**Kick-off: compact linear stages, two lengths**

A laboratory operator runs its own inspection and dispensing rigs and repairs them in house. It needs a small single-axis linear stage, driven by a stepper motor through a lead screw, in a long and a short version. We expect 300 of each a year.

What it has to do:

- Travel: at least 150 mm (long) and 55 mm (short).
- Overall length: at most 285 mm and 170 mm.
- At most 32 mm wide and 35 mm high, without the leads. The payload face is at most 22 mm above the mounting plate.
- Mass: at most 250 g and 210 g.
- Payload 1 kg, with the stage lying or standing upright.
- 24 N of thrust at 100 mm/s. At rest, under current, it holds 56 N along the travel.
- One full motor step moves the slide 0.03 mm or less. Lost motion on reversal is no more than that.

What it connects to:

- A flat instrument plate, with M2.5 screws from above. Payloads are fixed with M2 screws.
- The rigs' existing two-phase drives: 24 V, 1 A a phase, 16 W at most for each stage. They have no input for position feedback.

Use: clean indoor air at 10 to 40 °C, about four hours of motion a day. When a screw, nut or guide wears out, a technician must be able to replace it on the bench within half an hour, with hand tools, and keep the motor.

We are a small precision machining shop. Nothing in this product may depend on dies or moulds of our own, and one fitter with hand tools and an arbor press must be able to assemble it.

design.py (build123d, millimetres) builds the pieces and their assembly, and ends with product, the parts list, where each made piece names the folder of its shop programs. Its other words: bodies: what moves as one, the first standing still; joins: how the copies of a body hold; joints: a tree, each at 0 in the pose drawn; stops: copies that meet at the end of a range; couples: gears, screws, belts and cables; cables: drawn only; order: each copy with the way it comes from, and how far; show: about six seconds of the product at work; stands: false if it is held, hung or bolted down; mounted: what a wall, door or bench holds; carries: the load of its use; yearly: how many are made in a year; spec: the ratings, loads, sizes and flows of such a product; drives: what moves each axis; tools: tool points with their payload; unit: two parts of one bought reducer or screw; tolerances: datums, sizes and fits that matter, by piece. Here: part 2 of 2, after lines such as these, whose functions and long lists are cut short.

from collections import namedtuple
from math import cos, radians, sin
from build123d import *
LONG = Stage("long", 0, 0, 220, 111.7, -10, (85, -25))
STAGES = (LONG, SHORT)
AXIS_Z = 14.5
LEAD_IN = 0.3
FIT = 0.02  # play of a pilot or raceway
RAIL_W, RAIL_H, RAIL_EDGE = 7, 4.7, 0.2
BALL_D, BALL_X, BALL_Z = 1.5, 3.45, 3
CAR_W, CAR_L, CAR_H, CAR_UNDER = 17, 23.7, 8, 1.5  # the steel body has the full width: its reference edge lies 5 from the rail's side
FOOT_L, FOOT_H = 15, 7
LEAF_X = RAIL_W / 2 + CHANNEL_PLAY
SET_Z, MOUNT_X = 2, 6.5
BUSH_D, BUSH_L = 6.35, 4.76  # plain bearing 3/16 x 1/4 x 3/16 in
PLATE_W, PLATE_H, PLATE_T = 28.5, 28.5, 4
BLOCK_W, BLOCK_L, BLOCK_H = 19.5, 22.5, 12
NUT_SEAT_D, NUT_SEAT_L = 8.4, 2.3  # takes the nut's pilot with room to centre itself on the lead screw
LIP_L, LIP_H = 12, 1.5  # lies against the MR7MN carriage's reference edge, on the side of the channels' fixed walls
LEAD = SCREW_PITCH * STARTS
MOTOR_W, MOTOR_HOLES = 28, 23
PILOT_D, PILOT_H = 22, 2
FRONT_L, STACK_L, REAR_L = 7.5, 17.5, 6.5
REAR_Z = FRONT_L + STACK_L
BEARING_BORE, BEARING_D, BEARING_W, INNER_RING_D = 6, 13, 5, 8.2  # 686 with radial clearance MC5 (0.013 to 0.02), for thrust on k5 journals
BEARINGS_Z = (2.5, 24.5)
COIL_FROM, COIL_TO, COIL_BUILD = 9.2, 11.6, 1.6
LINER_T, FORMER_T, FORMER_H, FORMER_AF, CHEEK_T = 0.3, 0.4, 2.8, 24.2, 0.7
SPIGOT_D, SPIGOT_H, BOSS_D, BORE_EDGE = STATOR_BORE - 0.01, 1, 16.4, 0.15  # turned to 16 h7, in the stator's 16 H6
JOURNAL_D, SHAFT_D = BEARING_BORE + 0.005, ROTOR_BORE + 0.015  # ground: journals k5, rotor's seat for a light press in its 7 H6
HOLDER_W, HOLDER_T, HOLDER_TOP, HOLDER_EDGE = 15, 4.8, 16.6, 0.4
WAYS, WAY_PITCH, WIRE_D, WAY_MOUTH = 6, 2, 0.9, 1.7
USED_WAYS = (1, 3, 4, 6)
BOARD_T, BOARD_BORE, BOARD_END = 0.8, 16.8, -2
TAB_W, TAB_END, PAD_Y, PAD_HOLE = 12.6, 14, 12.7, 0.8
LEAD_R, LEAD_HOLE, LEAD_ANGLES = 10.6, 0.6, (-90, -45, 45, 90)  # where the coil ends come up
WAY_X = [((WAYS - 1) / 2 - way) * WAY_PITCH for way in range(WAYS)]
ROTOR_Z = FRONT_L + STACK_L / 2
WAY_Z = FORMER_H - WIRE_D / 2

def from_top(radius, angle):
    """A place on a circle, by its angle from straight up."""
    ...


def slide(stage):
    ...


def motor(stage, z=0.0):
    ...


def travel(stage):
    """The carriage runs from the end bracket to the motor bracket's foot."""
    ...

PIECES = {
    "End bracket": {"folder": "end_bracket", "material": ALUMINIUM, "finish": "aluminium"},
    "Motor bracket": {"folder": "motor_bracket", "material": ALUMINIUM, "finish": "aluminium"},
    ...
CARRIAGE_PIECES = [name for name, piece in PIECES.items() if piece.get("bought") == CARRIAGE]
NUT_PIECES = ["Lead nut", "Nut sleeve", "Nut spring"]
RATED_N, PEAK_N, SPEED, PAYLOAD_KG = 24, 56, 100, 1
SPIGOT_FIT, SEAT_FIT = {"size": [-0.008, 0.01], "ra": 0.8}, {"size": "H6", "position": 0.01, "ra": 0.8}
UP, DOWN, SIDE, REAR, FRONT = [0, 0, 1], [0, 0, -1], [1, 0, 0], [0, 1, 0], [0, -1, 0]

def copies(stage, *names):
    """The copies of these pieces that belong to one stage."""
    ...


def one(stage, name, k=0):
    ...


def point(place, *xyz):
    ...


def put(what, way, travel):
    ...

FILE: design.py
def stage_joins(s):
    # Each clamp is a leaf that set screws push onto the rail, beside a top screw; the leaf is drawn unbent
    return [*[[bracket, one(s, "rail"), "clamp"] for bracket in copies(s, "End bracket", "Motor bracket")],
            [one(s, "End bush"), one(s, "End bracket"), "press"],
            *[[copy, one(s, "Hollow shaft"), "press"] for copy in copies(s, "Rotor cup", "Bearing inner ring")],
            [one(s, "Connector board"), one(s, "Coil former", 1), "glue"],
            [one(s, "Wire cover"), one(s, "Wire holder"), "snap"],
            [one(s, "Insulating film"), one(s, "Rear cap"), "glue"],
            *[[port, cap, "press"] for port, cap in zip(copies(s, "Carriage grease port"), copies(s, "Carriage return cap"))]]


# Tightening, all with thread lock: rail screws 0.6 N m, set screws 0.06, block screws 0.25, nut screws 0.05, motor screws 0.4, tie screws 0.25,
# lead screw 0.5, and the preload ring 0.04, with the rotor turning.
# Channels, lip and pilots put motor, block and bush on one axis. The nut's screws are only run in at first. Last, with the slide 12 from
# its stop at the motor, where the nut centres itself on the lead screw, a ball-end driver that passes beside the plate tightens them.
def stage_order(s):
    bearings = [list(pair) for pair in zip(copies(s, "Bearing inner ring"), copies(s, "Bearing outer ring"))]
    rotor, stator, rear, drive, moving, end = (f"{s.name} {name}" for name in ("rotor set", "wound stator", "rear end", "motor", "slide set", "end support"))
    return [
        {"group": rotor, "steps": [
            {"put": copies(s, "Hollow shaft")},
            put(copies(s, "Rotor cup", "Rotor magnet"), REAR, 30), put(bearings[0], FRONT, 15), put(bearings[1], REAR, 15)]},
        {"group": stator, "steps": [
            {"put": copies(s, "Stator", "Coil former", "Coil", "Wire holder")},
            put(copies(s, "Connector board"), REAR, 10), put(copies(s, "Wire cover"), REAR, 10)]},
        {"group": rear, "steps": [{"put": copies(s, "Rear cap")}, put(copies(s, "Insulating film"), FRONT, 12)]},
        {"group": drive, "steps": [
            {"put": copies(s, "Front cap")},
            put(["@" + stator], REAR, 15), put(["@" + rotor], REAR, 35), put(["@" + rear], REAR, 15),
            put(copies(s, "Tie screw"), REAR, 30),
            put(copies(s, "Preload ring"), FRONT, 10)]},
        {"group": moving, "steps": [
            {"put": [one(s, "lead screw"), *copies(s, *NUT_PIECES)]},
            put(copies(s, "Slide block"), FRONT, s.slide + BLOCK_L),
            put(copies(s, "Nut screw"), REAR, 15),
            put(copies(s, *CARRIAGE_PIECES), DOWN, 10),  # on its dummy rail, pushed against the lip
            put(copies(s, "Block screw"), UP, 20)]},
        {"group": end, "steps": [{"put": copies(s, "End bracket")}, put(copies(s, "End bush"), REAR, 10)]},
        {"put": [one(s, "rail")]} if s is LONG else put([one(s, "rail")], UP, 40),
        put(copies(s, "Motor bracket"), UP, 20),
        put([one(s, "Rail screw", 1)], UP, 15),
        put(copies(s, "Set screw")[1:], SIDE, 10),
        put(["@" + drive], REAR, 15),
        put(copies(s, "Motor screw"), FRONT, 15),
        put(["@" + moving], FRONT, s.rail + FRONT_L + STACK_L),
        put(["@" + end], FRONT, 25),
        put([one(s, "Rail screw", 0)], UP, 15),
        put(copies(s, "Set screw")[:1], SIDE, 10)]


def stage_cables(s):
    face, wires = motor(s, REAR_Z), []
    for way, colour, lean in zip(USED_WAYS, ("#c02838", "#d8505c", "#149468", "#48b088"), (1.1, 0.2, -0.1, -1.1)):
        wires.append({"d": WIRE_D, "finish": colour + " plastic", "through": [
            *[["frame", point(face, WAY_X[way - 1], y, WAY_Z), UP] for y in (PAD_Y, HOLDER_TOP - WIRE_D)],
            ["frame", point(face, WAY_X[way - 1] - lean, HOLDER_TOP + 3, WAY_Z), [lean / 3, 0, 1]]]})
    for angle in LEAD_ANGLES:
        wires.append({"d": 0.3, "finish": "copper", "through": [
            ["frame", point(face, *from_top(LEAD_R, angle), z), REAR] for z in (FORMER_T + COIL_BUILD, FORMER_H + BOARD_T + 0.2)]})
    return wires


product = {
    "name": "Miniature stepper lead screw linear stages, long and short",
    "yearly": 300,  # of each length
    "pieces": PIECES,
    "bodies": {"frame": [],
               **{f"{s.name} slide": copies(s, *CARRIAGE_PIECES, *NUT_PIECES, "Slide block", "Block screw", "Nut screw") for s in STAGES},
               **{f"{s.name} rotor": [one(s, "lead screw"), *copies(s, "Hollow shaft", "Rotor cup", "Rotor magnet", "Bearing inner ring")] for s in STAGES}},
    "joins": [join for s in STAGES for join in stage_joins(s)],
    "joints": [joint for s in STAGES for joint in (
        {"name": f"{s.name} slide", "type": "slide", "on": "frame", "moves": f"{s.name} slide", "at": point(slide(s), 0, 0, BALL_Z), "axis": REAR, "range": travel(s)},
        {"name": f"{s.name} rotor", "type": "hinge", "on": "frame", "moves": f"{s.name} rotor", "at": point(motor(s), 0, 0, ROTOR_Z), "axis": REAR})],
    "stops": [{"joint": f"{s.name} slide", "at": at, "between": [one(s, "Carriage wiper", k), one(s, bracket)]}
              for s in STAGES for at, k, bracket in zip(travel(s), (1, 0), ("End bracket", "Motor bracket"))],
    "couples": [{"follows": f"{s.name} rotor", "drive": f"{s.name} slide", "ratio": -360 / LEAD, "between": [one(s, "lead screw"), one(s, "Lead nut")], "unit": True} for s in STAGES],
    "drives": [{"joint": f"{s.name} slide", "by": [one(s, "Stator"), one(s, "Rotor cup")], "rated": RATED_N, "peak": PEAK_N, "speed": SPEED} for s in STAGES],
    "tools": [{"on": one(s, "Slide block"), "at": point(slide(s), 0, 0, CAR_H + BLOCK_H), "payload_kg": PAYLOAD_KG} for s in STAGES],
    # Supply: one rail for each stage, from the host's chopper drive, 24 V and 1 A a phase; the host's stop button cuts that drive.
    # Phase A: red leads in ways 1 and 3, board, the four upright and level coils in series (2 ohm).
    # Phase B: green leads in ways 4 and 6, board, the four diagonal coils in series (2 ohm). Ways 2 and 5 are empty.
    # Leads are AWG 26 and bear 2 A. The stage runs open loop: it has no brake, encoder, switch or fan.
    # The leads run on to a keyed plug at the host's drive; they are drawn cut off just above the holder
    "cables": [wire for s in STAGES for wire in stage_cables(s)],
    "order": [step for s in STAGES for step in stage_order(s)],
    "show": [{"move": {"long slide": 78, "short slide": -30}, "seconds": 1.5},
             {"move": {"long slide": -82, "short slide": 26}, "seconds": 2.5},
             {"move": {"long slide": -40, "short slide": -15}, "seconds": 1},
             {"move": {"long slide": 0, "short slide": 0}, "seconds": 1}],
    "stands": False,
    "mounted": [copy for s in STAGES for copy in copies(s, "End bracket", "Motor bracket")],  # by the user's M2.5 screws, two in each foot
    # The mass is an estimate: 225 g for the long stage and 190 g for the short one
    "spec": {"grams": 415, "volts": 24, "watts": 16,
             "loads": [{"on": one(s, "Slide block"), "newtons": PEAK_N, "way": FRONT} for s in STAGES]},
    "carries": [{"on": copies(s, "Slide block"), "newtons": 10 * PAYLOAD_KG} for s in STAGES],
    "tolerances": {
        "Front cap": {"general": "ISO 2768-fH", "datums": [[MOTOR_W / 2 - 1, 0, FRONT_L], [SPIGOT_D / 2, 0, FRONT_L + LEAD_IN]],
                      "features": [{"at": [SPIGOT_D / 2, 0, FRONT_L + LEAD_IN], **SPIGOT_FIT}, {"at": [BEARING_D / 2, 0, FRONT_L - 2], **SEAT_FIT},
                                   {"at": [(PILOT_D - FIT) / 2, 0, -PILOT_H / 2], "size": [0, 0.013], "position": 0.04}]},
        "Rear cap": {"general": "ISO 2768-fH", "datums": [[MOTOR_W / 2 - 1, 0, 0], [SPIGOT_D / 2, 0, -LEAD_IN]],
                     "features": [{"at": [SPIGOT_D / 2, 0, -LEAD_IN], **SPIGOT_FIT}, {"at": [BEARING_D / 2, 0, 2], **SEAT_FIT}]},
        "Hollow shaft": {"general": "ISO 2768-fH", "datums": [[JOURNAL_D / 2, 0, z] for z in BEARINGS_Z],
                         "features": [*[{"at": [JOURNAL_D / 2, 0, z], "size": [-0.004, 0.001], "ra": 0.4} for z in BEARINGS_Z],
                                      {"at": [SHAFT_D / 2, 0, ROTOR_Z], "size": [-0.002, 0.002], "position": 0.01}]},
        "Slide block": {"general": "ISO 2768-fH", "datums": [[0, 0, 0], [-CAR_W / 2, 0, -LIP_H / 2]],
                        "features": [{"at": [NUT_SEAT_D / 2, BLOCK_L / 2 - 1, AXIS_Z - CAR_H], "size": "H11", "position": 0.1}]},
        "End bracket": {"general": "ISO 2768-fH", "datums": [[0, FOOT_L - 2, RAIL_H], [-RAIL_W / 2, FOOT_L - 2, SET_Z]],
                        "features": [{"at": [0, FOOT_L - 2, AXIS_Z], "d": BUSH_D, "size": "H7", "position": 0.05},
                                     {"at": [LEAF_X, FOOT_L - 2, SET_Z], "place": 0.01}]},
        "Motor bracket": {"general": "ISO 2768-fH", "datums": [[0, 2 - FOOT_L, RAIL_H], [-RAIL_W / 2, 2 - FOOT_L, SET_Z]],
                          "features": [{"at": [0, PLATE_T / 2, AXIS_Z], "d": PILOT_D, "size": "H7", "position": 0.05},
                                       {"at": [LEAF_X, 2 - FOOT_L, SET_Z], "place": 0.01}]}},
}
